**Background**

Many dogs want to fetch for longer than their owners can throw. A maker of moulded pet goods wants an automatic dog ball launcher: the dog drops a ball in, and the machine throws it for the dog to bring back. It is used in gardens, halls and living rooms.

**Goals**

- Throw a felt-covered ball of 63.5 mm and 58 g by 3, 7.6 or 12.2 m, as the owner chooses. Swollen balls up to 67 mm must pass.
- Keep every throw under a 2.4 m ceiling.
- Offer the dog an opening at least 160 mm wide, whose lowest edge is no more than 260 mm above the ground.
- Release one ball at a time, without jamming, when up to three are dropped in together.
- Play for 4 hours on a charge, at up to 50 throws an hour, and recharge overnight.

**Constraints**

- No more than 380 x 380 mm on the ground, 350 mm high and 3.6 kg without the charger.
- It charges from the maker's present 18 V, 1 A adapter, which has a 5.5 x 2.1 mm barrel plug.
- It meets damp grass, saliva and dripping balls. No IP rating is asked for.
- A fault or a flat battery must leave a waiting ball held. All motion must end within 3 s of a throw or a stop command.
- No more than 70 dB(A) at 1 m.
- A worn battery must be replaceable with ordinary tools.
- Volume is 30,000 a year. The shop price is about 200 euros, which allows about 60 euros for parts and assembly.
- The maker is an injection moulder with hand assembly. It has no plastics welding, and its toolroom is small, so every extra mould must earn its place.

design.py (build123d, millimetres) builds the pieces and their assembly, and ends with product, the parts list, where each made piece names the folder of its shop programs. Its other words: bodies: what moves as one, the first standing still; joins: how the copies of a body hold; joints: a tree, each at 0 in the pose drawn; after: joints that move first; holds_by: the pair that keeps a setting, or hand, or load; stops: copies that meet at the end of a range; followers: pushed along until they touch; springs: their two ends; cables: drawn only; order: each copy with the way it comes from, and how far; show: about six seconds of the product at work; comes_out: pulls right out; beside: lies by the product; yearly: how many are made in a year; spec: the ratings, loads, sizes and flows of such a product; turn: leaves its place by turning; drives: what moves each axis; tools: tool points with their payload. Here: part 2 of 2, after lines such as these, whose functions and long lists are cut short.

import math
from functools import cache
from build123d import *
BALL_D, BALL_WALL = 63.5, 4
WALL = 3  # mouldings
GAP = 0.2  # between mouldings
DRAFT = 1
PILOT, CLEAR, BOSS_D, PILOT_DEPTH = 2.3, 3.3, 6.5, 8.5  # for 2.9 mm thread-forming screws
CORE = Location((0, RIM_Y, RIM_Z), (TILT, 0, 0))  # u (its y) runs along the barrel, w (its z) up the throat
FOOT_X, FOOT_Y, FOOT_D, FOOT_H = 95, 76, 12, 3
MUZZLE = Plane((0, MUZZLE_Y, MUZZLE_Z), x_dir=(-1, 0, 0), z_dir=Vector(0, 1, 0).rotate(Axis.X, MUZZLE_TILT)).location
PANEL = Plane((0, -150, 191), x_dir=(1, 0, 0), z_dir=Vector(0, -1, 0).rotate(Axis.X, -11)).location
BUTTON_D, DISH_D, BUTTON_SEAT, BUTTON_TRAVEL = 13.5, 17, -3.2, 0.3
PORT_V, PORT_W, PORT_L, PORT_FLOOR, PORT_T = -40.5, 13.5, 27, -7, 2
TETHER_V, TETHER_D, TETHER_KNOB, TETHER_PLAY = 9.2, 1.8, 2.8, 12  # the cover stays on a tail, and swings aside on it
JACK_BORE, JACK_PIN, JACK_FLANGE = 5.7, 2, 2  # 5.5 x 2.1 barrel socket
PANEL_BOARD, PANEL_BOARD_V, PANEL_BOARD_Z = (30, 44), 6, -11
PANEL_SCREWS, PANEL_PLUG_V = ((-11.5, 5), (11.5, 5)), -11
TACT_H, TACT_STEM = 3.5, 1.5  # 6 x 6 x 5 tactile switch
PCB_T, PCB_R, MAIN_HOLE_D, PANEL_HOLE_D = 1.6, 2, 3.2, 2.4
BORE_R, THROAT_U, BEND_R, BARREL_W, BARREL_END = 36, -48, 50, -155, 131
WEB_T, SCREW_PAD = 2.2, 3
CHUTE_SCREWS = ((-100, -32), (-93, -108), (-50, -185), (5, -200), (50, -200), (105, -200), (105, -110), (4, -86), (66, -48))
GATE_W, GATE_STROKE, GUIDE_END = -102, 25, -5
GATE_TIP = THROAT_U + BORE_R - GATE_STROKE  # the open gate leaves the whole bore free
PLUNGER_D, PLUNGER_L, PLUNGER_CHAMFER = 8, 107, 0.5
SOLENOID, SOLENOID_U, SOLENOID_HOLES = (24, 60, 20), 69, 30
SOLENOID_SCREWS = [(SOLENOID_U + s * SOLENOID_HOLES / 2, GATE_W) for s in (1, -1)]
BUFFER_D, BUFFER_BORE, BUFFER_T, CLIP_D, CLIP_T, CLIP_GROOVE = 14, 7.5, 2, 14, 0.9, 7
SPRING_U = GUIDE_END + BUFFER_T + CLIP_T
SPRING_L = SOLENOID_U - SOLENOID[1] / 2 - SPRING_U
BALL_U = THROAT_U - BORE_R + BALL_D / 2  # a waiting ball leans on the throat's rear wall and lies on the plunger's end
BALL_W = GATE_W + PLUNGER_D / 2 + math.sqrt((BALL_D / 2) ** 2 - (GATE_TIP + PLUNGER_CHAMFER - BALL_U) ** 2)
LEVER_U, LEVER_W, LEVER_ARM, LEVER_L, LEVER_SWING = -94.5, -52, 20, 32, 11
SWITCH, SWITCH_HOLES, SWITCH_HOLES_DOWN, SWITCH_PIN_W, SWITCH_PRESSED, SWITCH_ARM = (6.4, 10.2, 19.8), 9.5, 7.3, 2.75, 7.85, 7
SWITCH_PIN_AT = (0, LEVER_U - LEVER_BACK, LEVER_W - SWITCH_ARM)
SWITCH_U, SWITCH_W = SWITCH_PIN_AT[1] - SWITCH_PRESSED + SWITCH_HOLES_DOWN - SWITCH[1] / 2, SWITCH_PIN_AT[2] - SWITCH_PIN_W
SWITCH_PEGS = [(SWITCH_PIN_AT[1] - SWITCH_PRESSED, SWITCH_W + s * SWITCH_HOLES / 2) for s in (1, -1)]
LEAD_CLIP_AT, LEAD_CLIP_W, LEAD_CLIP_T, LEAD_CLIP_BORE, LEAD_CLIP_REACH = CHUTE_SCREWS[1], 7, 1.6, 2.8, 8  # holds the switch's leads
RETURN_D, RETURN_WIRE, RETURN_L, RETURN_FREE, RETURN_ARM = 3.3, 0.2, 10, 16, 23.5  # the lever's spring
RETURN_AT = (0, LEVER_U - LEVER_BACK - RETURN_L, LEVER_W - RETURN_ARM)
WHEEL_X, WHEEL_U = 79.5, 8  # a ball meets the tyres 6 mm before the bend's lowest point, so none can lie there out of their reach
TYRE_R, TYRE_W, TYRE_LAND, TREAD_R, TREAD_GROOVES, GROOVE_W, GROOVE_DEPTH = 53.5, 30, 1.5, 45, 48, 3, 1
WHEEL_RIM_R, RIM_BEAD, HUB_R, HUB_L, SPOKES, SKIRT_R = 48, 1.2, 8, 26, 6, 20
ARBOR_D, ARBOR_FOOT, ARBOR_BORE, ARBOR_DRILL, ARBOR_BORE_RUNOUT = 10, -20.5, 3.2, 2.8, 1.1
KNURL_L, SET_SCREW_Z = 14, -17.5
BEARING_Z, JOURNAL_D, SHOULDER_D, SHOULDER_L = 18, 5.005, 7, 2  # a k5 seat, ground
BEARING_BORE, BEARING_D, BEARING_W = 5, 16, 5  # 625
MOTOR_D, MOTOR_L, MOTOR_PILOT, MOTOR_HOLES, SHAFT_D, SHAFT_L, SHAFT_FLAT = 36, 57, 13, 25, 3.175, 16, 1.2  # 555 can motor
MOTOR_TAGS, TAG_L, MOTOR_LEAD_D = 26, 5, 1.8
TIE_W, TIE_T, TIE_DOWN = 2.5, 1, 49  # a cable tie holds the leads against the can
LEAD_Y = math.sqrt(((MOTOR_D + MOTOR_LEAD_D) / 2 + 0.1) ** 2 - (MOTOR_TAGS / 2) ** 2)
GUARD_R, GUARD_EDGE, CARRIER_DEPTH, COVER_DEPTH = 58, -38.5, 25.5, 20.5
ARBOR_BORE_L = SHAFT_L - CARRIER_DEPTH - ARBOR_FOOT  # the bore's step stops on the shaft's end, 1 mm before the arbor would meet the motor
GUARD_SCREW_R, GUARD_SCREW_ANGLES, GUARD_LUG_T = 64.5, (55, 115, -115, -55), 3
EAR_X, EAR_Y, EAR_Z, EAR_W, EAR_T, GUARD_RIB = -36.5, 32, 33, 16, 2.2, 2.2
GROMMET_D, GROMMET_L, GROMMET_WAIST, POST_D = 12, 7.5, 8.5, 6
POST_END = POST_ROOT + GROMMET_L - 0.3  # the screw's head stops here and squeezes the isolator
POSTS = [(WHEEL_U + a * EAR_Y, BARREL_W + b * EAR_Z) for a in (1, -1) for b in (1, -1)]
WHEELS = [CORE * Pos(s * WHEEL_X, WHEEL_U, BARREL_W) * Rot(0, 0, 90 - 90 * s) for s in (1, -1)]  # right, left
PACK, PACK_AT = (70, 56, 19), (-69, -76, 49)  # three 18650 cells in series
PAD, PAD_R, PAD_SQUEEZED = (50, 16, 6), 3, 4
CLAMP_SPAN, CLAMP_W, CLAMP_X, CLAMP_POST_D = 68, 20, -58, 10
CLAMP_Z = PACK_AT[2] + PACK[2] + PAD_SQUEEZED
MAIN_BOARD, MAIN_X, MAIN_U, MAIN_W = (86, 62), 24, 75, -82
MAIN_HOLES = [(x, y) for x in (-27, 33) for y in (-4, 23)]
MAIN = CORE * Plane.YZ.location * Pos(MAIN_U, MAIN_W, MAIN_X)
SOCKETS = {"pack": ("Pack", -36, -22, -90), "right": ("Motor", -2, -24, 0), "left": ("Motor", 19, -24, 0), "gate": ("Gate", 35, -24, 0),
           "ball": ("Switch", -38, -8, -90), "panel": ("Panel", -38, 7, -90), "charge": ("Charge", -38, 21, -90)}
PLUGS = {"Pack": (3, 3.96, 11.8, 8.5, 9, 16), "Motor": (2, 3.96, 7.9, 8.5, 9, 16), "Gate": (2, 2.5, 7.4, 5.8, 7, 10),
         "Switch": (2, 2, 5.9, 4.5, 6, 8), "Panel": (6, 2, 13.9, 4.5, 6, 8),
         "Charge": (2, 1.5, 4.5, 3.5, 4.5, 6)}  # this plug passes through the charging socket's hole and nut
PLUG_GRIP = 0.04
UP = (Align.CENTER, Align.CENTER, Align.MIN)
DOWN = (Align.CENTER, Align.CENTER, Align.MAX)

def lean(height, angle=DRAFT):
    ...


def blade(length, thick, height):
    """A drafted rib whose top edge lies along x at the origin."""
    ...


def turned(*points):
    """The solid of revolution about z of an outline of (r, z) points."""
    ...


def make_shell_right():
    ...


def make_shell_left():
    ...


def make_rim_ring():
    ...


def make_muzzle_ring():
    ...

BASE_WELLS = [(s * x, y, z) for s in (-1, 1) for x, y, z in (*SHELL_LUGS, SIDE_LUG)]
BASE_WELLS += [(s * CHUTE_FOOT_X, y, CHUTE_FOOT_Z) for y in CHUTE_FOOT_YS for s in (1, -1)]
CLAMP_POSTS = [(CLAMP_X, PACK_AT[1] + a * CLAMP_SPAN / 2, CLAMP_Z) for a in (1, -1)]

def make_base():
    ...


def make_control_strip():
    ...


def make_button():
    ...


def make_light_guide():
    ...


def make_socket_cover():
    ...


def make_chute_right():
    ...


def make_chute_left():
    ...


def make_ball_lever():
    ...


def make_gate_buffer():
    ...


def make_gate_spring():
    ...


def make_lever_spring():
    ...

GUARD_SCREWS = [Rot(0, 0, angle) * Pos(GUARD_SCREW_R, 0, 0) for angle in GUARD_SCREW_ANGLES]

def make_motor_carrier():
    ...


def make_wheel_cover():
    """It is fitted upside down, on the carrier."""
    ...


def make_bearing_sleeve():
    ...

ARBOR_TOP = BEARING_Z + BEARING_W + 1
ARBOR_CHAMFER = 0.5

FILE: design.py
def make_arbor():
    c, step, bore = ARBOR_CHAMFER, BEARING_Z - SHOULDER_L, ARBOR_FOOT + ARBOR_BORE_L
    with BuildPart() as arbor:
        with BuildSketch(Plane.XZ):
            Polygon((ARBOR_BORE / 2 + 0.3, ARBOR_FOOT), (ARBOR_D / 2 - c, ARBOR_FOOT), (ARBOR_D / 2, ARBOR_FOOT + c), (ARBOR_D / 2, step - c),
                    (ARBOR_D / 2 - c, step), (SHOULDER_D / 2, step), (SHOULDER_D / 2, BEARING_Z), (JOURNAL_D / 2, BEARING_Z),
                    (JOURNAL_D / 2, ARBOR_TOP - c), (JOURNAL_D / 2 - c, ARBOR_TOP), (0, ARBOR_TOP), (0, bore + ARBOR_BORE_RUNOUT + 0.85),
                    (ARBOR_DRILL / 2, bore + ARBOR_BORE_RUNOUT), (ARBOR_DRILL / 2, bore), (ARBOR_BORE / 2, bore),
                    (ARBOR_BORE / 2, ARBOR_FOOT + 0.3), align=None)
        revolve(axis=Axis.Z)
        with Locations(Location((0, 0, SET_SCREW_Z), (0, -90, 0))):
            Cylinder(1.5, ARBOR_D, align=UP, mode=Mode.SUBTRACT)  # M3
    return arbor.part


def rim_outside():
    """The core's outside, with the bead that keys the tyre: (r, z) from below."""
    r, z = WHEEL_RIM_R, TYRE_W / 2
    return [(r - lean(z), -z), (r, -1.5), (r + RIM_BEAD, -1), (r + RIM_BEAD, 1), (r, 1.5), (r - lean(z), z)]


def make_wheel_core():
    z, web, inner = TYRE_W / 2, WALL / 2, WHEEL_RIM_R - WALL
    skirt_z = WALL - CARRIER_DEPTH + 1.5
    with BuildPart() as core:
        with BuildSketch(Plane.XZ):
            Polygon((ARBOR_D / 2, -HUB_L / 2), (HUB_R - lean(z), -HUB_L / 2), (HUB_R, -web), (SKIRT_R - lean(z), -web), (SKIRT_R, skirt_z),
                    (SKIRT_R + 1.2, skirt_z), (SKIRT_R + 1.2 + lean(z), -web), (inner, -web), (inner + lean(z), -z), *rim_outside(),
                    (inner + lean(z), z), (inner, web), (HUB_R, web), (HUB_R - lean(z), HUB_L / 2), (ARBOR_D / 2, HUB_L / 2), align=None)
        revolve(axis=Axis.Z)
        with Locations((0, 0, HUB_L / 2 - 2)):
            with PolarLocations((HUB_R + inner) / 2, SPOKES, start_angle=30):
                add(blade(inner - HUB_R + 2, 1.4, HUB_L / 2 - 2))
        # two notches in the skirt: one passes the key for the set screw, one keeps the balance
        with Locations((0, 0, SET_SCREW_Z + 2.5)):
            with PolarLocations(SKIRT_R, 2):
                add(blade(6, 5, 10), mode=Mode.SUBTRACT)
    return core.part


def make_tyre():
    z, tread = TYRE_W / 2, TYRE_W / 2 - TYRE_LAND
    edge = TYRE_R + TREAD_R - math.sqrt(TREAD_R ** 2 - tread ** 2)
    with BuildPart() as groove:
        with BuildSketch():
            Polygon((TYRE_R - GROOVE_DEPTH, 0), (TYRE_R + GROOVE_DEPTH, -GROOVE_W), (TYRE_R + GROOVE_DEPTH, GROOVE_W), align=None)
        revolve(axis=Axis((TYRE_R + TREAD_R, 0, 0), (0, 1, 0)), revolution_arc=50)
    with BuildPart() as tyre:
        with BuildSketch(Plane.XZ):
            with BuildLine():
                Polyline((edge, -tread), (edge - TYRE_LAND / 2, -z), *rim_outside(), (edge - TYRE_LAND / 2, z), (edge, tread))
                ThreePointArc((edge, tread), (TYRE_R, 0), (edge, -tread))
            make_face()
        revolve(axis=Axis.Z)
        with PolarLocations(0, TREAD_GROOVES, start_angle=180 / TREAD_GROOVES):
            add(groove.part.rotate(Axis((TYRE_R + TREAD_R, 0, 0), (0, 1, 0)), -25), mode=Mode.SUBTRACT)
    return tyre.part


# ---------------------------------------------------------------- battery clamp and boards

def make_battery_clamp():
    with BuildPart() as clamp:
        with BuildSketch():
            SlotCenterToCenter(CLAMP_SPAN - 8, CLAMP_W)
        extrude(amount=WALL + 3, taper=DRAFT)
        with BuildSketch(Plane.XY.offset(WALL + 3)):
            SlotCenterToCenter(CLAMP_SPAN - 8, CLAMP_W - 4)
        extrude(amount=-3, taper=DRAFT, mode=Mode.SUBTRACT)
        with GridLocations(CLAMP_SPAN, 0, 2, 1):
            Hole(CLEAR / 2, WALL + 1)
    return clamp.part


def make_battery_pad():
    with BuildPart() as pad:
        with BuildSketch():
            RectangleRounded(PAD[0], PAD[1], PAD_R)
        extrude(amount=PAD[2])
    return pad.part


def make_main_board():
    with BuildPart() as board:
        with BuildSketch():
            RectangleRounded(*MAIN_BOARD, PCB_R)
            with Locations(*MAIN_HOLES):
                Circle(MAIN_HOLE_D / 2, mode=Mode.SUBTRACT)
            for kind, x, y, turn in SOCKETS.values():
                if kind in ("Pack", "Motor"):
                    with Locations(Location((x, y), turn)):
                        with GridLocations(PLUGS[kind][1], 0, PLUGS[kind][0], 1):
                            Circle(0.85, mode=Mode.SUBTRACT)  # pins of a JST VH socket
        extrude(amount=PCB_T)
    return board.part


def make_panel_board():
    with BuildPart() as board:
        with BuildSketch():
            with Locations((0, PANEL_BOARD_V)):
                RectangleRounded(*PANEL_BOARD, PCB_R)
            with Locations(*PANEL_SCREWS):
                Circle(PANEL_HOLE_D / 2, mode=Mode.SUBTRACT)
        extrude(amount=PCB_T)
    return board.part


# ---------------------------------------------------------------- bought parts

def pan_screw(d, length, head_d, head_h, tip_d, tip_l, washer_d=0):
    with BuildPart() as screw:
        with BuildSketch(Plane.XZ):
            Polygon((0, -length), (tip_d / 2, -length), (d / 2, tip_l - length), (d / 2, 0), (head_d / 2, 0), (head_d / 2, head_h / 2),
                    (head_d / 3, head_h), (0, head_h), align=None)
        revolve(axis=Axis.Z)
        if washer_d:
            Cylinder(washer_d / 2, 0.8, align=UP)
        with BuildSketch(Plane.XY.offset(head_h)):
            Rectangle(d, d / 4)
            Rectangle(d / 4, d)
        extrude(amount=-0.6 * head_h, mode=Mode.SUBTRACT)
    return screw.part


def make_screw():
    return pan_screw(2.9, 9.5, 5.5, 2.4, 0.6, 2.3)


def make_panel_screw():
    return pan_screw(2.2, 6.5, 4.2, 1.8, 0.4, 1.8)


def make_isolator_screw():
    return pan_screw(2.9, 8, 5.5, 2.4, 0.6, 2, washer_d=10)


def make_machine_screw():
    return pan_screw(3, 6, 5.6, 2.4, 2.3, 0.4)


def make_set_screw():
    with BuildPart() as screw:
        add(turned((0, 0), (1.5, 0), (1.5, -3.6), (1.15, -4), (0, -4)))
        with BuildSketch():
            RegularPolygon(0.75, 6, major_radius=False)
        extrude(amount=-1.6, mode=Mode.SUBTRACT)
    return screw.part


def make_motor_can():
    with BuildPart() as can:
        Cylinder(MOTOR_D / 2, MOTOR_L, align=DOWN)
        fillet(can.edges().filter_by(GeomType.CIRCLE), 1.2)
        Cylinder(MOTOR_PILOT / 2, 4, align=UP)
        chamfer(can.edges().group_by(Axis.Z)[-1], 0.5)
        with Locations((0, 0, -MOTOR_L)):
            Cylinder(5, 3, align=DOWN)
            with GridLocations(MOTOR_TAGS, 0, 2, 1):
                Box(0.6, 3.5, TAG_L, align=DOWN)
        with Locations((0, 0, -6)):
            Cylinder(13.5, MOTOR_L - 12, align=DOWN, mode=Mode.SUBTRACT)
        Hole(SHAFT_D / 2 + 0.02, MOTOR_L)
        with GridLocations(0, MOTOR_HOLES, 1, 2):
            Hole(1.5, 5)
    return can.part


def make_motor_armature():
    with BuildPart() as armature:
        with Locations((0, 0, SHAFT_L)):
            Cylinder(SHAFT_D / 2, SHAFT_L + MOTOR_L - 1, align=DOWN)
        chamfer(armature.edges().group_by(Axis.Z)[-1], 0.15)
        with Locations((0, 0, -6.1)):
            Cylinder(13, 35, align=DOWN)
            Cylinder(4.5, MOTOR_L - 12.2, align=DOWN)
        with Locations((-SHAFT_FLAT, 0, SHAFT_L)):
            Box(2, 4, 11, align=(Align.MAX, Align.CENTER, Align.MAX), mode=Mode.SUBTRACT)
    return armature.part


def make_bearing_inner():
    return turned((BEARING_BORE / 2, 0), (4.25, 0), (4.25, BEARING_W), (BEARING_BORE / 2, BEARING_W))


def make_bearing_outer():
    r = BEARING_D / 2
    return turned((4.3, 0), (r - 0.3, 0), (r, 0.3), (r, BEARING_W - 0.3), (r - 0.3, BEARING_W), (4.3, BEARING_W))


def make_isolator():
    with BuildPart() as grommet:
        Cylinder(GROMMET_D / 2, GROMMET_L)
        fillet(grommet.edges().filter_by(GeomType.CIRCLE), 0.8)
        add(turned((GROMMET_WAIST / 2, -1.2), (GROMMET_D, -1.2), (GROMMET_D, 1.2), (GROMMET_WAIST / 2, 1.2)), mode=Mode.SUBTRACT)
        Hole(POST_D / 2, GROMMET_L)
    return grommet.part


def make_solenoid_frame():
    wide, long, high = SOLENOID
    with BuildPart() as frame:
        Box(wide, long, high)
        Box(wide - 5, long - 4, high, mode=Mode.SUBTRACT)
        Cylinder(8, long - 4, rotation=(90, 0, 0))
        with Locations((wide / 2, 0, 0)):
            with GridLocations(0, 6, 1, 2):
                Box(3, 2, 0.6, align=(Align.MIN, Align.CENTER, Align.CENTER))
        depth = GATE_TIP + PLUNGER_L + GATE_STROKE - (SOLENOID_U - long / 2)
        with Locations(Plane.XZ.offset(long / 2)):
            Hole(PLUNGER_D / 2 + 0.1, depth)
        with Locations(Plane.YZ.offset(-wide / 2)):
            with GridLocations(SOLENOID_HOLES, 0, 2, 1):
                Hole(1.5, 4.2)
    return frame.part


def make_solenoid_plunger():
    with BuildPart() as plunger:
        Cylinder(PLUNGER_D / 2, PLUNGER_L, align=UP)
        chamfer(plunger.edges().group_by(Axis.Z)[0], PLUNGER_CHAMFER)
        z = GUIDE_END + BUFFER_T - GATE_TIP
        add(turned((CLIP_GROOVE / 2, z), (PLUNGER_D, z), (PLUNGER_D, z + CLIP_T + 0.05), (CLIP_GROOVE / 2, z + CLIP_T + 0.05)), mode=Mode.SUBTRACT)
    return plunger.part


def make_clip():
    with BuildPart() as clip:
        with BuildSketch():
            Circle(CLIP_D / 2)
            Circle(CLIP_GROOVE / 2, mode=Mode.SUBTRACT)
            Polygon((0, 2.9), (2, 2.9), (8, 4.3), (8, -4.3), (2, -2.9), (0, -2.9), align=None, mode=Mode.SUBTRACT)
        extrude(amount=CLIP_T)
    return clip.part


def make_ball_switch():
    with BuildPart() as body:
        Box(*SWITCH)
        with Locations(*[(0, -SWITCH[1] / 2, w) for w in (-8, 0, 8)]):
            Box(3, 3, 0.6, align=(Align.CENTER, Align.MAX, Align.CENTER))
        with Locations(Plane.YZ):
            with Locations(*[(u - SWITCH_U, w - SWITCH_W) for u, w in SWITCH_PEGS]):
                Hole(2.35 / 2, SWITCH[0])
        with Locations(Location((0, SWITCH[1] / 2, SWITCH_PIN_W), (90, 0, 0))):
            Hole(1.05, 4.65)
    return body.part


def make_switch_pin():
    with BuildPart() as pin:
        Cylinder(1, 5, align=DOWN)
        fillet(pin.edges().group_by(Axis.Z)[-1], 0.9)
    return pin.part


def make_tact_switch():
    with BuildPart() as body:
        Box(6, 6, TACT_H, align=UP)
        with Locations((0, 0, TACT_H)):
            Hole(1.8, 1.5 + BUTTON_TRAVEL)
    return body.part


def make_tact_stem():
    with BuildPart() as stem:
        with Locations((0, 0, TACT_H + TACT_STEM)):
            Cylinder(1.75, TACT_STEM + 1.5, align=DOWN)
    return stem.part


def make_charging_socket():
    with BuildPart() as socket:
        add(turned((0, -13), (3.25, -13), (3.25, -8), (4, -8), (4, 0), (5, 0), (5, JACK_FLANGE), (JACK_BORE / 2, JACK_FLANGE),
                   (JACK_BORE / 2, -7), (JACK_PIN / 2, -7), (JACK_PIN / 2, 1), (0, 1)))
    return socket.part


def make_socket_nut():
    with BuildPart() as nut:
        with BuildSketch():
            RegularPolygon(6.5, 6, major_radius=False)
            Circle(4, mode=Mode.SUBTRACT)
        extrude(amount=4)
    return nut.part


def make_battery_pack():
    with BuildPart() as pack:
        with BuildSketch(Plane.YZ):
            RectangleRounded(PACK[1], PACK[2], 8, align=(Align.CENTER, Align.MIN))
        extrude(amount=PACK[0] / 2, both=True)
    return pack.part


def make_socket(kind):
    _, _, length, width, high, _ = PLUGS[kind]
    with BuildPart() as socket:
        Box(length, width, high, align=UP)
        with Locations((0, 0, 2)):
            Box(length - 1.6, width - 1.6, high, align=UP, mode=Mode.SUBTRACT)
            with Locations((0, width / 2, 0)):
                Box(2, 2, high, align=UP, mode=Mode.SUBTRACT)  # keyway
    return socket.part


def make_plug(kind):
    _, _, length, width, _, high = PLUGS[kind]
    with BuildPart() as plug:
        with Locations((0, 0, 2)):
            Box(length - 1.6, width - 1.6 + PLUG_GRIP, high - 2, align=UP)
            with Locations((0, width / 2 - 0.8, 0)):
                Box(2, 1.6, high - 2, align=UP)
    return plug.part


def make_motor_tie():
    with BuildPart() as tie:
        for grow, mode in ((TIE_T, Mode.ADD), (0, Mode.SUBTRACT)):
            with BuildSketch():
                Circle(MOTOR_D / 2 + grow)
                with Locations(*[(s * MOTOR_TAGS / 2, LEAD_Y) for s in (1, -1)]):
                    Circle(MOTOR_LEAD_D / 2 + 0.3 + grow)
            extrude(amount=TIE_W / 2, both=True, mode=mode)
        with Locations((0, -MOTOR_D / 2 - 2.2, 0)):
            Box(4.5, 3.5, 4.5)
    return tie.part


def make_lead_clip():
    loop = (LEAD_CLIP_T + LEAD_CLIP_BORE) / 2
    with BuildPart() as clip:
        with BuildSketch():
            with Locations((0, LEAD_CLIP_W / 2)):
                Rectangle(LEAD_CLIP_T, LEAD_CLIP_REACH + LEAD_CLIP_W / 2 - 0.5, align=(Align.MIN, Align.MAX))
            with Locations((loop, -LEAD_CLIP_REACH)):
                Circle(loop - 0.05)
                Circle(LEAD_CLIP_BORE / 2, mode=Mode.SUBTRACT)
        extrude(amount=LEAD_CLIP_W / 2, both=True)
        with Locations(Plane.YZ):
            Hole(CLEAR / 2, LEAD_CLIP_T + 1)
    return clip.part


def make_foot():
    return turned((0, 0), (FOOT_D / 2, 0), (FOOT_D / 2 - 0.8, -FOOT_H), (0, -FOOT_H))


def make_ball():
    with BuildPart() as ball:
        Sphere(BALL_D / 2)
        Sphere(BALL_D / 2 - BALL_WALL, mode=Mode.SUBTRACT)
    return ball.part


# ---------------------------------------------------------------- assembly

FROM_BELOW, ALONG_U = Rot(180, 0, 0), Rot(-90, 0, 0)
SOCKET_PLACES = {name: MAIN * Location((x, y, PCB_T), turn) for name, (_, x, y, turn) in SOCKETS.items()}
CLAMP = Location((CLAMP_X, PACK_AT[1], CLAMP_Z), 90)
PANEL_BACK = PANEL * Pos(0, 0, PANEL_BOARD_Z - PCB_T)
PANEL_SOCKET = PANEL_BACK * Pos(0, PANEL_PLUG_V, 0) * FROM_BELOW
JACK = PANEL * Pos(0, PORT_V, PORT_FLOOR)
MOTORS = [wheel * Pos(0, 0, -CARRIER_DEPTH) for wheel in WHEELS]
TIES = [CORE * Pos(s * WHEEL_X, WHEEL_U, BARREL_W - CARRIER_DEPTH - TIE_DOWN) for s in (1, -1)]
LEAD_CLIP = CORE * Pos(SCREW_PAD, *LEAD_CLIP_AT)
SPARE_BALL = (307, 30, BALL_D / 2)

if __name__ == "__main__":
    carrier, cover, sleeve, arbor, core, tyre = (make() for make in (
        make_motor_carrier, make_wheel_cover, make_bearing_sleeve, make_arbor, make_wheel_core, make_tyre))
    screw, panel_screw, isolator_screw, machine_screw, set_screw, isolator, foot, ball = (make() for make in (
        make_screw, make_panel_screw, make_isolator_screw, make_machine_screw, make_set_screw, make_isolator, make_foot, make_ball))
    can, armature, tie, inner_ring, outer_ring = make_motor_can(), make_motor_armature(), make_motor_tie(), make_bearing_inner(), make_bearing_outer()
    socket, plug = {kind: make_socket(kind) for kind in PLUGS}, {kind: make_plug(kind) for kind in PLUGS}
    posts = [CORE * Pos(0, u, w) * Rot(0, side * 90, 0) for side in (1, -1) for u, w in POSTS]
    assembly = Compound(children=[
        Location() * make_base(),  # Base-1
        Location() * make_shell_right(),  # Right shell-1
        Location() * make_shell_left(),  # Left shell-1
        CORE * make_rim_ring(),  # Rim ring-1
        MUZZLE * make_muzzle_ring(),  # Muzzle ring-1
        PANEL * make_control_strip(),  # Control strip-1
        PANEL * make_button(),  # Button-1
        PANEL * make_light_guide(),  # Light guide-1
        JACK * Pos(0, 0, JACK_FLANGE) * make_socket_cover(),  # Socket cover-1
        JACK * make_charging_socket(),  # Charging socket-1
        JACK * Pos(0, 0, -PORT_T) * FROM_BELOW * make_socket_nut(),  # Socket nut-1
        PANEL_BACK * make_panel_board(),  # Panel board-1
        PANEL * Pos(0, 0, PANEL_BOARD_Z) * make_tact_switch(),  # Tact switch-1
        PANEL * Pos(0, 0, PANEL_BOARD_Z) * make_tact_stem(),  # Tact stem-1
        *[PANEL_BACK * Pos(x, v, 0) * FROM_BELOW * panel_screw for x, v in PANEL_SCREWS],  # Panel screw
        CORE * make_chute_right(),  # Right chute-1
        CORE * make_chute_left(),  # Left chute-1
        LEAD_CLIP * make_lead_clip(),  # Lead clip-1
        *[CORE * Pos(SCREW_PAD + LEAD_CLIP_T * (place == LEAD_CLIP_AT), *place) * Rot(0, 90, 0) * screw for place in CHUTE_SCREWS],  # Chute screw
        CORE * Pos(0, LEVER_U, LEVER_W) * make_ball_lever(),  # Ball lever-1
        CORE * Pos(RETURN_AT) * ALONG_U * make_lever_spring(),  # Lever spring-1
        CORE * Pos(0, SWITCH_U, SWITCH_W) * make_ball_switch(),  # Ball switch-1
        CORE * Pos(SWITCH_PIN_AT) * ALONG_U * make_switch_pin(),  # Switch pin-1
        CORE * Pos(0, SOLENOID_U, GATE_W) * make_solenoid_frame(),  # Solenoid frame-1
        CORE * Pos(0, GATE_TIP, GATE_W) * ALONG_U * make_solenoid_plunger(),  # Solenoid plunger-1
        CORE * Pos(0, GUIDE_END, GATE_W) * ALONG_U * make_gate_buffer(),  # Gate buffer-1
        CORE * Pos(0, GUIDE_END + BUFFER_T, GATE_W) * ALONG_U * make_clip(),  # Gate clip-1
        CORE * Pos(0, SPRING_U, GATE_W) * ALONG_U * make_gate_spring(),  # Gate spring-1
        *[CORE * Pos(-SOLENOID[0] / 2 - WALL, u, w) * Rot(0, -90, 0) * machine_screw for u, w in SOLENOID_SCREWS],  # Solenoid screw
        *[wheel * carrier for wheel in WHEELS],  # Motor carrier
        *[motor * can for motor in MOTORS],  # Motor can
        *[motor * armature for motor in MOTORS],  # Motor armature
        *[motor * Pos(0, s * MOTOR_HOLES / 2, WALL) * machine_screw for motor in MOTORS for s in (1, -1)],  # Motor screw
        *[place * tie for place in TIES],  # Motor tie
        *[wheel * arbor for wheel in WHEELS],  # Arbor
        *[wheel * core for wheel in WHEELS],  # Wheel core
        *[wheel * tyre for wheel in WHEELS],  # Tyre
        *[wheel * Pos(-SHAFT_FLAT - 4, 0, SET_SCREW_Z) * Rot(0, -90, 0) * set_screw for wheel in WHEELS],  # Set screw
        *[wheel * Pos(0, 0, BEARING_Z) * inner_ring for wheel in WHEELS],  # Bearing inner ring
        *[wheel * Pos(0, 0, BEARING_Z) * outer_ring for wheel in WHEELS],  # Bearing outer ring
        *[wheel * Pos(0, 0, BEARING_Z) * sleeve for wheel in WHEELS],  # Bearing sleeve
        *[wheel * FROM_BELOW * cover for wheel in WHEELS],  # Wheel cover
        *[wheel * place * Pos(0, 0, GUARD_LUG_T) * screw for wheel in WHEELS for place in GUARD_SCREWS],  # Cover screw
        *[post * Pos(0, 0, WHEEL_X + EAR_X) * isolator for post in posts],  # Isolator
        *[post * Pos(0, 0, POST_END) * isolator_screw for post in posts],  # Isolator screw
        *[Pos(x, y, z - WALL) * FROM_BELOW * screw for x, y, z in BASE_WELLS],  # Base screw
        *[Pos(a * FOOT_X, b * FOOT_Y, FOOT_H) * foot for a in (1, -1) for b in (1, -1)],  # Foot
        Pos(PACK_AT) * make_battery_pack(),  # Battery pack-1
        CLAMP * Pos(0, 0, -PAD[2]) * make_battery_pad(),  # Battery pad-1
        CLAMP * make_battery_clamp(),  # Battery clamp-1
        *[Pos(x, y, z + WALL) * screw for x, y, z in CLAMP_POSTS],  # Clamp screw
        MAIN * make_main_board(),  # Main board-1
        *[MAIN * Pos(x, y, PCB_T) * screw for x, y in MAIN_HOLES],  # Board screw
        SOCKET_PLACES["pack"] * socket["Pack"],  # Pack socket-1
        SOCKET_PLACES["pack"] * plug["Pack"],  # Pack plug-1
        *[SOCKET_PLACES[name] * socket["Motor"] for name in ("right", "left")],  # Motor socket
        *[SOCKET_PLACES[name] * plug["Motor"] for name in ("right", "left")],  # Motor plug
        SOCKET_PLACES["gate"] * socket["Gate"],  # Gate socket-1
        SOCKET_PLACES["gate"] * plug["Gate"],  # Gate plug-1
        SOCKET_PLACES["ball"] * socket["Switch"],  # Switch socket-1
        SOCKET_PLACES["ball"] * plug["Switch"],  # Switch plug-1
        SOCKET_PLACES["charge"] * socket["Charge"],  # Charge socket-1
        SOCKET_PLACES["charge"] * plug["Charge"],  # Charge plug-1
        *[place * socket["Panel"] for place in (SOCKET_PLACES["panel"], PANEL_SOCKET)],  # Panel socket
        *[place * plug["Panel"] for place in (SOCKET_PLACES["panel"], PANEL_SOCKET)],  # Panel plug
        CORE * Pos(0, BALL_U, BALL_W) * ball,  # Ball-1
        Pos(SPARE_BALL) * ball,  # Ball-2
    ])


# ---------------------------------------------------------------- product

def at(frame, *point):
    return list((frame * Pos(*point)).position)


def way(frame, *direction):
    return list(Vector(at(frame, *direction)) - frame.position)


def copies(name, first, last):
    return [f"{name}-{k}" for k in range(first, last + 1)]


def put(what, direction=None, travel=30, **more):
    step = {"put": [what] if isinstance(what, str) else what, **more}
    return {**step, "from": list(direction), "travel": travel} if direction else step


def against(direction):
    return [-v for v in direction]


def leaving(terminals, heading):
    return [[(point, heading)] for point in terminals]


def wires(d, colours, runs, stops, socket):
    """Carries the wires' runs on, side by side, through the stops (point, heading, twist if any) into that socket's plug, the first to pin 1."""
    across, last = (Vector(runs[-1][-1][0]) - Vector(runs[0][-1][0])).normalized(), Vector(runs[0][-1][1])
    for point, direction, *twist in stops:
        ahead = Vector(direction).normalized()
        across, last = across - (ahead + last) * across.dot(ahead) / (1 + ahead.dot(last)), ahead
        across = across.rotate(Axis((0, 0, 0), ahead), sum(twist))
        for k, run in enumerate(runs):
            run.append((Vector(point) + across * (d + GAP) * (k - (len(runs) - 1) / 2), ahead))
    ends = plug_ways(SOCKET_PLACES[socket], SOCKETS[socket][0])
    return [{"d": d, "finish": f"{colour} plastic", "through": [["frame", list(p), list(h)] for p, h in (*run, (end, against(X)))]}
            for colour, run, end in zip(colours, runs, ends)]


def stop(point, heading, twist=0):
    """A point on a lead's way, in the CORE frame, and the angle by which its wires have wound round each other since the last."""
    return at(CORE, *point), way(CORE, *heading), twist


def plug_ways(place, kind):
    ways, pitch, *_, high = PLUGS[kind]
    return [at(place, pitch * (k - (ways - 1) / 2), 0, high) for k in range(ways)]


X, Y, Z, U, W, OUT = [1, 0, 0], [0, 1, 0], [0, 0, 1], way(CORE, 0, 1, 0), way(CORE, 0, 0, 1), way(PANEL, 0, 0, 1)
WHITE, BLUE, BLACK = "#f4f4f6 plastic", "#2fa8e6 plastic", "black plastic"
MOTOR = "brushed DC motor RS-555 with front ball bearing, 12 V 25 W 4800 rpm"
GATE_SOLENOID = "open-frame long-stroke pull solenoid 12 V 30 W, 25 mm stroke, 10% duty, with thermal fuse and flying leads"
MICRO_SWITCH = "sealed subminiature micro switch IP67, 30 V 0.1 A, 0.75 N, with potted leads"

TACT_SWITCH = "tactile switch 6 x 6 x 5, 12 V 50 mA, 2.5 N"
JST = {"Pack": "JST VH 3-way connector 10 A", "Motor": "JST VH 2-way connector 10 A", "Gate": "JST XH 2-way connector 3 A",
       "Switch": "JST PH 2-way connector 2 A", "Panel": "JST PH 6-way connector 2 A", "Charge": "JST ZH 2-way connector 1 A"}
JST_GRAMS = {"Pack": 1.1, "Motor": 0.7, "Gate": 0.35, "Switch": 0.2, "Panel": 0.45, "Charge": 0.08}
MAIN_PLUGS = [("Pack", 1), ("Motor", 1), ("Motor", 2), ("Gate", 1), ("Switch", 1), ("Panel", 1), ("Charge", 1)]
SWITCH_TRAVEL = round(SWITCH_ARM * math.tan(math.radians(LEVER_SWING)), 2)
ROLL_AT, ROLL, THROW = (0, 23, -82), 99, 260


def wheel_unit(n):
    """The steps that build wheel unit n: 1 is the right one, 2 the left."""
    inward = way(WHEELS[n - 1], -1, 0, 0)
    return {"group": f"wheel unit {n}", "steps": [
        put(f"Motor carrier-{n}"),
        put([f"Motor can-{n}", f"Motor armature-{n}"], against(W)),
        put(copies("Motor screw", 2 * n - 1, 2 * n), W),
        put(f"Motor tie-{n}", in_place="tied"),
        {"group": f"wheel {n}", "steps": [put(f"Arbor-{n}"), put(f"Wheel core-{n}", W, 40), put(f"Tyre-{n}", W, 40),
                                          put([f"Bearing inner ring-{n}", f"Bearing outer ring-{n}"], W, 10), put(f"Set screw-{n}", inward, 60)]},
        # The set screw's tip stands in the bore as a key: the wheel goes on only along the shaft's flat, down to its step, and is then locked.
        put(f"@wheel {n}", W),
        {"group": f"cover {n}", "steps": [put(f"Wheel cover-{n}"), put(f"Bearing sleeve-{n}", against(W), 10)]},
        put(f"@cover {n}", W),
        put(copies("Cover screw", 4 * n - 3, 4 * n), W),
        put([f"Isolator-{4 * n - 3}", f"Isolator-{4 * n - 1}"], W, 15),
        put([f"Isolator-{4 * n - 2}", f"Isolator-{4 * n}"], against(W), 15)]}


def motor_leads(tie, bend=7):
    """From the motor's tags round the can's lower edge and up under the tie."""
    z = TIE_DOWN + 0.5 - MOTOR_L - TAG_L
    runs = []
    for x in (MOTOR_TAGS / 2, -MOTOR_TAGS / 2):
        arc = [tie * Pos(x, LEAD_Y - bend, z + bend) * Rot(angle, 0, 0) for angle in (0, 45, 90)]
        runs.append([(at(tie, x, 1.75, z), U), *((at(step, 0, 0, -bend), way(step, 0, 1, 0)) for step in arc), (at(tie, x, LEAD_Y, TIE_W), W)])
    return runs


product = {
    "name": "Automatic ball launcher",
    "yearly": 30000,
    "pieces": {
        "Base": {"folder": "base", "material": "ABS", "finish": BLUE},
        "Right shell": {"folder": "shell_right", "material": "ABS", "finish": WHITE},
        "Left shell": {"folder": "shell_left", "material": "ABS", "finish": WHITE},
        "Rim ring": {"folder": "rim_ring", "material": "ABS", "finish": BLUE},
        "Muzzle ring": {"folder": "muzzle_ring", "material": "ABS", "finish": BLUE},
        "Control strip": {"folder": "control_strip", "material": "ABS", "finish": BLUE},
        "Button": {"folder": "button", "material": "ABS", "finish": WHITE},
        "Light guide": {"folder": "light_guide", "material": "PC", "finish": "clear"},
        "Socket cover": {"folder": "socket_cover", "material": "TPE", "finish": WHITE},
        "Right chute": {"folder": "chute_right", "material": "ABS", "finish": BLUE},
        "Left chute": {"folder": "chute_left", "material": "ABS", "finish": BLUE},
        "Ball lever": {"folder": "ball_lever", "material": "acetal (POM)", "finish": WHITE},
        "Gate buffer": {"folder": "gate_buffer", "material": "rubber EPDM", "finish": "black rubber"},
        "Gate spring": {"folder": "gate_spring", "material": "stainless steel 304", "finish": "stainless steel"},
        "Lever spring": {"folder": "lever_spring", "material": "stainless steel 304", "finish": "stainless steel"},
        "Motor carrier": {"folder": "motor_carrier", "material": "PA6-GF30", "finish": BLACK},
        "Wheel cover": {"folder": "wheel_cover", "material": "ABS", "finish": "grey plastic"},
        "Arbor": {"folder": "arbor", "material": "stainless steel 303", "finish": "stainless steel",
                  "threads": [{"male": False, "d": 3, "pitch": 0.5, "from": [-ARBOR_D / 2, 0, SET_SCREW_Z], "to": [-ARBOR_BORE / 2, 0, SET_SCREW_Z]}]},
        "Wheel core": {"folder": "wheel_core", "material": "PA6-GF30", "finish": "#e8e2cf plastic"},
        "Tyre": {"folder": "tyre", "material": "rubber EPDM", "finish": "black rubber"},
        "Bearing sleeve": {"folder": "bearing_sleeve", "material": "silicone", "finish": "#d0d0d0 rubber"},
        "Battery clamp": {"folder": "battery_clamp", "material": "ABS", "finish": "grey plastic"},
        "Battery pad": {"folder": "battery_pad", "material": "foam", "finish": "black rubber"},
        "Main board": {"folder": "main_board", "material": "FR4", "finish": "green plastic"},
        "Panel board": {"folder": "panel_board", "material": "FR4", "finish": "green plastic"},
        "Motor can": {"bought": MOTOR, "finish": "zinc steel", "material": "steel", "grams": 160, "threads": [
            {"male": False, "d": 3, "pitch": 0.5, "from": [0, s * MOTOR_HOLES / 2, 0], "to": [0, s * MOTOR_HOLES / 2, -5]} for s in (1, -1)]},
        "Motor armature": {"bought": MOTOR, "finish": "copper", "material": "steel", "grams": 90},
        "Solenoid frame": {"bought": GATE_SOLENOID, "finish": "zinc steel", "material": "steel", "grams": 125, "threads": [
            {"male": False, "d": 3, "pitch": 0.5, "from": [-SOLENOID[0] / 2, s * SOLENOID_HOLES / 2, 0],
             "to": [2.5 - SOLENOID[0] / 2, s * SOLENOID_HOLES / 2, 0]} for s in (1, -1)]},
        "Solenoid plunger": {"bought": GATE_SOLENOID, "finish": "nickel", "material": "steel", "grams": 42},
        "Gate clip": {"bought": "DIN6799 7"},
        "Ball switch": {"bought": MICRO_SWITCH, "finish": BLACK, "material": "PBT-GF30", "grams": 1.5},
        "Switch pin": {"bought": MICRO_SWITCH, "finish": "red plastic", "material": "acetal (POM)", "grams": 0.1},
        "Tact switch": {"bought": TACT_SWITCH, "finish": BLACK, "material": "PA6", "grams": 0.25},
        "Tact stem": {"bought": TACT_SWITCH, "finish": BLACK, "material": "PA6", "grams": 0.05},
        "Charging socket": {"bought": "JACK 5.5x2.1"},  # comes with its leads soldered and sleeved
        "Socket nut": {"bought": "ISO4035 M8x1"},
        "Battery pack": {"bought": "lithium-ion battery pack 3S 18650, 11.1 V 2.6 Ah 10 A, with protection board and thermistor",
                         "finish": "#2b55b5 plastic", "material": "PVC", "grams": 155},
        "Bearing inner ring": {"bought": "BEARING 625"},  # sealed on both sides (2RS)
        "Bearing outer ring": {"bought": "BEARING 625"},
        "Isolator": {"bought": "anti-vibration grommet 6 x 12 x 7.5", "finish": "black rubber", "material": "rubber EPDM", "grams": 0.6},
        "Isolator screw": {"bought": "washer-head screw for plastics 2.9 x 8, head 10", "finish": "zinc steel", "material": "steel", "grams": 1,
                           "threads": [{"male": True, "d": 2.9, "pitch": -1.3, "from": [0, 0, 0], "to": [0, 0, -8]}]},
        **{name: {"bought": "TAPPING 2.9x9.5"} for name in ("Chute screw", "Cover screw", "Base screw", "Clamp screw", "Board screw")},
        "Panel screw": {"bought": "TAPPING 2.2x6.5"},
        "Motor screw": {"bought": "ISO7045 M3x6"},
        "Solenoid screw": {"bought": "ISO7045 M3x6"},
        "Set screw": {"bought": "ISO4026 M3x4"},
        "Motor tie": {"bought": "cable tie 2.5 x 150", "finish": "white plastic", "material": "PA6", "grams": 0.4},
        "Lead clip": {"bought": "nylon P-clip for a 2.8 mm bundle, M3 hole", "finish": "white plastic", "material": "PA6", "grams": 0.2},
        "Foot": {"bought": "FOOT 12x3"},
        **{f"{kind} {part}": {"bought": f"{name} {part}", "finish": "#efe9d8 plastic", "material": "PA6", "grams": JST_GRAMS[kind]}
           for kind, name in JST.items() for part in ("socket", "plug")},
        "Ball": {"bought": "felt-covered dog ball 63.5 mm", "finish": "#3db6e0 felt", "material": "rubber", "grams": 58},
    },
    "bodies": {
        "frame": ["Base-1"],
        **{name: [f"{piece}-{n}" for piece in ("Motor armature", "Arbor", "Wheel core", "Tyre", "Set screw", "Bearing inner ring")]
           for n, name in ((1, "right wheel"), (2, "left wheel"))},
        "gate": ["Solenoid plunger-1", "Gate clip-1", "Gate buffer-1"],
        "lever": ["Ball lever-1"],
        "switch pin": ["Switch pin-1"],
        "button": ["Button-1", "Tact stem-1"],  # the cap only lies on the stem, whose dome returns both
        "cover": ["Socket cover-1"],
        "ball": ["Ball-1"],
    },
    "joins": [
        *(join for n in (1, 2) for join in ([f"Wheel core-{n}", f"Arbor-{n}", "overmould"], [f"Tyre-{n}", f"Wheel core-{n}", "overmould"],
                                            [f"Bearing inner ring-{n}", f"Arbor-{n}", "press"],
                                            [f"Bearing outer ring-{n}", f"Bearing sleeve-{n}", "press"], [f"Bearing sleeve-{n}", f"Wheel cover-{n}", "press"])),
        *([ring, shell, "snap"] for ring in ("Rim ring-1", "Muzzle ring-1") for shell in ("Right shell-1", "Left shell-1")),
        *([f"Motor tie-{n}", f"Motor can-{n}", "tie"] for n in (1, 2)),
        # Threads in metal turn or shake, and are set with thread locker; the solenoid's screws clamp ABS, and take a grade that is safe on plastics.
        *([f"Motor screw-{k}", f"Motor can-{(k + 1) // 2}", "glue"] for k in range(1, 5)),
        *([f"Set screw-{n}", f"Arbor-{n}", "glue"] for n in (1, 2)),
        *([screw, "Solenoid frame-1", "glue"] for screw in copies("Solenoid screw", 1, 2)),
        ["Gate clip-1", "Solenoid plunger-1", "snap"],
        ["Gate buffer-1", "Solenoid plunger-1", "press"],
        ["Battery pad-1", "Battery clamp-1", "glue"],  # self-adhesive, as are the feet
        *([foot, "Base-1", "glue"] for foot in copies("Foot", 1, 4)),
        ["Tact switch-1", "Panel board-1", "solder"],
        ["Panel socket-2", "Panel board-1", "solder"],
        *([f"{kind} socket-{n}", "Main board-1", "solder"] for kind, n in MAIN_PLUGS),
        *([f"{kind} plug-{n}", f"{kind} socket-{n}", "press"] for kind, n in (*MAIN_PLUGS, ("Panel", 2))),
    ],
    "joints": [
        {"name": "right wheel", "type": "hinge", "on": "frame", "moves": "right wheel", "at": at(WHEELS[0], 0, 0, 0), "axis": against(W)},
        {"name": "left wheel", "type": "hinge", "on": "frame", "moves": "left wheel", "at": at(WHEELS[1], 0, 0, 0), "axis": W},
        {"name": "gate", "type": "slide", "on": "frame", "moves": "gate", "at": at(CORE, 0, SOLENOID_U - 10, GATE_W), "axis": U, "range": [0, GATE_STROKE]},
        {"name": "lever", "type": "hinge", "on": "frame", "moves": "lever", "at": at(CORE, 0, LEVER_U, LEVER_W), "axis": X, "range": [0, LEVER_SWING]},
        {"name": "switch pin", "type": "slide", "on": "frame", "moves": "switch pin", "at": at(CORE, *SWITCH_PIN_AT), "axis": U, "range": [0, SWITCH_TRAVEL]},
        {"name": "button", "type": "slide", "on": "frame", "moves": "button", "at": at(PANEL, 0, 0, BUTTON_SEAT), "axis": against(OUT), "range": [0, BUTTON_TRAVEL]},
        {"name": "socket cover", "type": "slide", "on": "frame", "moves": "cover", "at": at(JACK, 0, 0, 0), "axis": OUT, "range": [0, TETHER_PLAY],
         "holds_by": ["Socket cover-1", "Charging socket-1"]},
        {"name": "ball", "type": "turn-slide", "on": "frame", "moves": "ball", "at": at(CORE, *ROLL_AT), "axis": U, "about": X,
         "range": {"turn": [0, ROLL], "slide": [0, THROW]}, "comes_out": True, "holds_by": ["Ball-1", "Solenoid plunger-1"], "after": {"gate": GATE_STROKE, "ball.turn": ROLL}},
    ],
    "stops": [
        {"joint": "gate", "at": 0, "between": ["Gate buffer-1", "Left chute-1"]},
        {"joint": "gate", "at": GATE_STROKE, "between": ["Solenoid plunger-1", "Solenoid frame-1"]},
        {"joint": "lever", "at": LEVER_SWING, "between": ["Ball lever-1", "Left chute-1"]},
        {"joint": "button", "at": BUTTON_TRAVEL, "between": ["Tact stem-1", "Tact switch-1"]},
        {"joint": "socket cover", "at": TETHER_PLAY, "between": ["Socket cover-1", "Control strip-1"]},
    ],
    "followers": [
        {"joint": "lever", "between": ["Ball lever-1", "Ball-1"], "toward": 1},
        {"joint": "switch pin", "between": ["Switch pin-1", "Ball lever-1"], "toward": 1},  # by the switch's own spring
    ],
    "springs": [
        {"copy": "Gate spring-1", "from": ["gate", at(CORE, 0, SPRING_U, GATE_W)], "to": ["frame", at(CORE, 0, SPRING_U + SPRING_L, GATE_W)]},
        {"copy": "Lever spring-1", "from": ["frame", at(CORE, *RETURN_AT)], "to": ["lever", at(CORE * Pos(RETURN_AT), 0, RETURN_L, 0)]},
    ],
    # Direct drive: 0.0235 N m an ampere gives 0.04 N m at 1.7 A and 0.07 N m at 3 A, which runs a wheel up to top speed in 3.5 s.
    # Throws of 3, 7.6 and 12.2 m need 6.4, 10.8 and 14.3 m/s; the wheels are set to 1500, 2700 and 3800 rpm and trimmed by trial.
    # At top speed the tread runs at 21.3 m/s and keeps 17 after the throw; the rest is slip. The 52 mm gap squeezes the ball with 160 N
    # over 62 mm, which passes the 5.9 J of the longest throw from a friction of 0.46 on. A dripping ball flies shorter.
    # The gate needs about 1.8 N to start under one ball and 2.4 N under three.
    # It opens for 0.15 s once both wheels are at speed: a ball is past the plunger after 0.11 to 0.14 s.
    # If the lever then shows no ball, a second pulse frees one that the plunger may have caught, before the wheels are braked.
    "drives": [
        *({"joint": name, "by": [f"Motor can-{n}", f"Motor armature-{n}"], "rated": 0.04, "peak": 0.07, "speed": 24000, "brake": False}
          for n, name in ((1, "right wheel"), (2, "left wheel"))),
        {"joint": "gate", "by": ["Solenoid frame-1", "Solenoid plunger-1"], "rated": 3, "peak": 8, "speed": 500, "brake": False},
    ],
    "tools": [{"on": "Solenoid plunger-1", "at": at(CORE, 0, GATE_TIP, GATE_W), "payload_kg": 0.058}],
    # Rails. VM: 11.1 V from the pack (three AWG 18 wires at J1, one for its thermistor), 10 A fuse, 8.4 A at most. +5V: regulator U2, 20 mA.
    # Each motor: switch Q7 ahead of both, resettable fuse F2 or F3, switch Q1 or Q2, AWG 20 pair at J2 or J3. A comparator at its own shunt ends each pulse
    # at 3 A, and the controller reads its speed as back EMF. After a throw Q4 or Q5 shorts it, which stops the wheel in 2.5 s.
    # Gate solenoid, 2.3 A: Q6 and Q3 in series with it, one on either side, AWG 22 pair at J4. Ball switch: AWG 26 pair at J6. Lamps and button: six AWG 28 wires at J7.
    # Adapter, 18 V 1 A: barrel socket, AWG 26 pair at J5, resettable fuse F4, charger U3 (0.83 A to 12.55 V, by the pack's thermistor).
    # There is no stop button: on a long press, a stalled wheel or three pulses without a throw, the controller turns Q1, Q2, Q3, Q6 and Q7 off
    "cables": [
        *wires(2.1, ("black", "yellow", "red"), leaving([(PACK_AT[0] + PACK[0] / 2, PACK_AT[1] + y, PACK_AT[2] + PACK[2] / 2) for y in (7, 10, 13)], X),
               [((0, -66, 62), (1, 0, 0.2)), ((40, -70, 92), (0.3, 0, 1)), stop((56, -52, -112), (0.1, 1, 0.4)), stop((62, 16, -104), (0, 1, 0))], "pack"),
        *wires(MOTOR_LEAD_D, ("red", "black"), motor_leads(TIES[0]),
               [stop((78, 48, -200), (0, 1, 0.5)), stop((74, 80, -165), (0, 0, 1)), stop((64, 73, -120), (0, 0, 1))], "right"),
        *wires(MOTOR_LEAD_D, ("red", "black"), motor_leads(TIES[1]),
               [stop((-70, 50, -205), (0.6, 1, 0)), stop((0, 84, -215), (1, 0.1, 0)), stop((56, 94, -175), (0.2, 0, 1)), stop((62, 94, -120), (0, 0, 1))], "left"),
        *wires(1.6, ("blue", "blue"), leaving([at(CORE, SOLENOID[0] / 2 + 3, SOLENOID_U + u, GATE_W) for u in (-3, 3)], X),
               [stop((20.5, 82, -102), (0, 1, 0)), stop((20.5, 118, -104), (0, 1, 0)), stop((34, 129, -106), (1, 0, 0)), stop((47, 119, -106), (0, -1, 0))], "gate"),
        *wires(1, ("black", "red"), leaving([at(JACK, x, 0, -13) for x in (2, -2)], against(OUT)),
               [((16, -126, 138), (1, 0.3, -0.3)), ((58, -104, 142), (0.4, 0.7, 0.5)), stop((66, -20, -70), (-0.1, 1, 0.15)), stop((50, 24, -61), (-0.3, 1, 0))], "charge"),
        # The ball switch is wired at COM, the tag at its pin's end, and at NO, the middle one.
        *wires(1.2, ("white", "white"), leaving([at(CORE, 1.5, SWITCH_U - SWITCH[1] / 2 - 2, SWITCH_W + w) for w in (8, 0)], X),
               [(at(CORE, 10, -110, -82), against(W)), *((at(LEAD_CLIP, (LEAD_CLIP_T + LEAD_CLIP_BORE) / 2, -LEAD_CLIP_REACH, s * LEAD_CLIP_W / 2), against(W)) for s in (1, -1)),
                stop((22, -97, -126), (1, 0.4, 0)), stop((49, -52, -98), (0.1, 1, 0.3)), stop((48, 22, -90), (0, 1, 0))], "ball"),
        # The panel's lead joins like pins (+5V, three lamps, button, ground), and makes half a twist on its way.
        *wires(1, ("red", "green", "yellow", "orange", "white", "black"), leaving(plug_ways(PANEL_SOCKET, "Panel"), against(OUT)),
               [((2, -127, 168), (0.3, 0, -1)), ((30, -120, 154), (1, 0.4, -0.1)), stop((57, -52, -86), (0.1, 1, 0.2), 60),
                stop((56, -16, -79), (-0.1, 1, 0.15), 60), stop((50, 20, -75), (0, 1, 0), 60)], "panel"),
    ],
    "order": [
        put("Base-1"),
        put(copies("Foot", 1, 4), against(Z), 10),
        put("Battery pack-1", Z, 60),
        {"group": "clamp", "steps": [put("Battery clamp-1"), put("Battery pad-1", against(Z), 10)]},
        put("@clamp", Z, 40),
        put(copies("Clamp screw", 1, 2), Z),
        {"group": "core", "steps": [
            put("Left chute-1"),
            put(["Ball switch-1", "Switch pin-1"], X, 15),
            {"group": "lever", "steps": [put("Ball lever-1"), put("Lever spring-1", against(U), 10)]},
            put("@lever", X, 15),
            {"group": "gate", "steps": [
                put(["Solenoid frame-1", "Solenoid plunger-1"]),
                put("Gate spring-1", against(U), 90),
                put("Gate clip-1", against(X), 15),
                put("Gate buffer-1", against(U), 45)]},
            put("@gate", X),
            put(copies("Solenoid screw", 1, 2), against(X)),
            put("Right chute-1", X, 40),
            put("Lead clip-1", X, 15),
            put(copies("Chute screw", 1, len(CHUTE_SCREWS)), X),
            {"group": "main board", "steps": [put("Main board-1"), put([f"{kind} socket-{n}" for kind, n in MAIN_PLUGS], X, 10)]},
            put("@main board", X, 90),
            put(copies("Board screw", 1, 4), X),
            wheel_unit(1),
            put("@wheel unit 1", X, 40),
            put(copies("Isolator screw", 1, 4), X),
            wheel_unit(2),
            put("@wheel unit 2", against(X), 40),
            put(copies("Isolator screw", 5, 8), against(X)),
            put([*copies("Motor plug", 1, 2), "Gate plug-1", "Switch plug-1"], X, 90)]},
        put("@core", Z, 80),
        put(copies("Base screw", 7, 10), against(Z), 60),
        # The left shell is screwed down first. It then holds the strip, whose leads are plugged in from the open side.
        put("Left shell-1", against(X), 170),
        put(copies("Base screw", 1, 3), against(Z), 70),
        {"group": "strip", "steps": [
            put("Control strip-1"),
            put("Charging socket-1", OUT, 20),
            put("Socket nut-1", against(OUT), 15),
            put(["Button-1", "Light guide-1"], against(OUT), 15),
            {"group": "panel board", "steps": [put("Panel board-1"), put(["Tact switch-1", "Tact stem-1"], OUT, 10), put("Panel socket-2", against(OUT), 10)]},
            put("@panel board", against(OUT), 15),
            put(copies("Panel screw", 1, 2), against(OUT), 15),
            put("Panel plug-2", against(OUT), 10),
            put("Socket cover-1", OUT, 25)]},
        put("@strip", X, 170),
        put(["Panel plug-1", "Charge plug-1"], X, 120),
        put("Pack plug-1", X, 120),
        put("Right shell-1", X, 170),
        put(copies("Base screw", 4, 6), against(Z), 70),
        put("Rim ring-1", W, 20),
        put("Muzzle ring-1", way(MUZZLE, 0, 0, 1), 40),
        put("Ball-1", W, 130),
        put("Ball-2", Z, 70),
    ],
    "show": [
        {"move": {"button": BUTTON_TRAVEL}, "seconds": 0.3},
        {"move": {"button": 0}, "seconds": 0.3},
        {"light": True, "seconds": 0.4},
        {"move": {"right wheel": 1080, "left wheel": 1080}, "seconds": 1.5},
        {"move": {"right wheel": 1440, "left wheel": 1440, "gate": GATE_STROKE}, "seconds": 0.5, "steady": True},
        {"move": {"right wheel": 2160, "left wheel": 2160, "ball.turn": ROLL}, "seconds": 1, "steady": True},
        {"move": {"right wheel": 2880, "left wheel": 2880, "ball.slide": THROW, "gate": 0}, "seconds": 1, "steady": True},
        {"move": {"right wheel": 3240, "left wheel": 3240}, "seconds": 1},
    ],
    "beside": ["Ball-2"],
    # Mass and running time are estimates for the launcher without its charger. The loads are a squeezed ball's push on each wheel.
    "spec": {"grams": 3200, "volts": 11.1, "watts": 67, "run_hours": 4,
             "loads": [{"on": f"Tyre-{n}", "newtons": 160, "way": way(wheel, 1, 0, 0), "at": at(wheel, -TYRE_R, 0, 0)} for n, wheel in enumerate(WHEELS, 1)]},
}
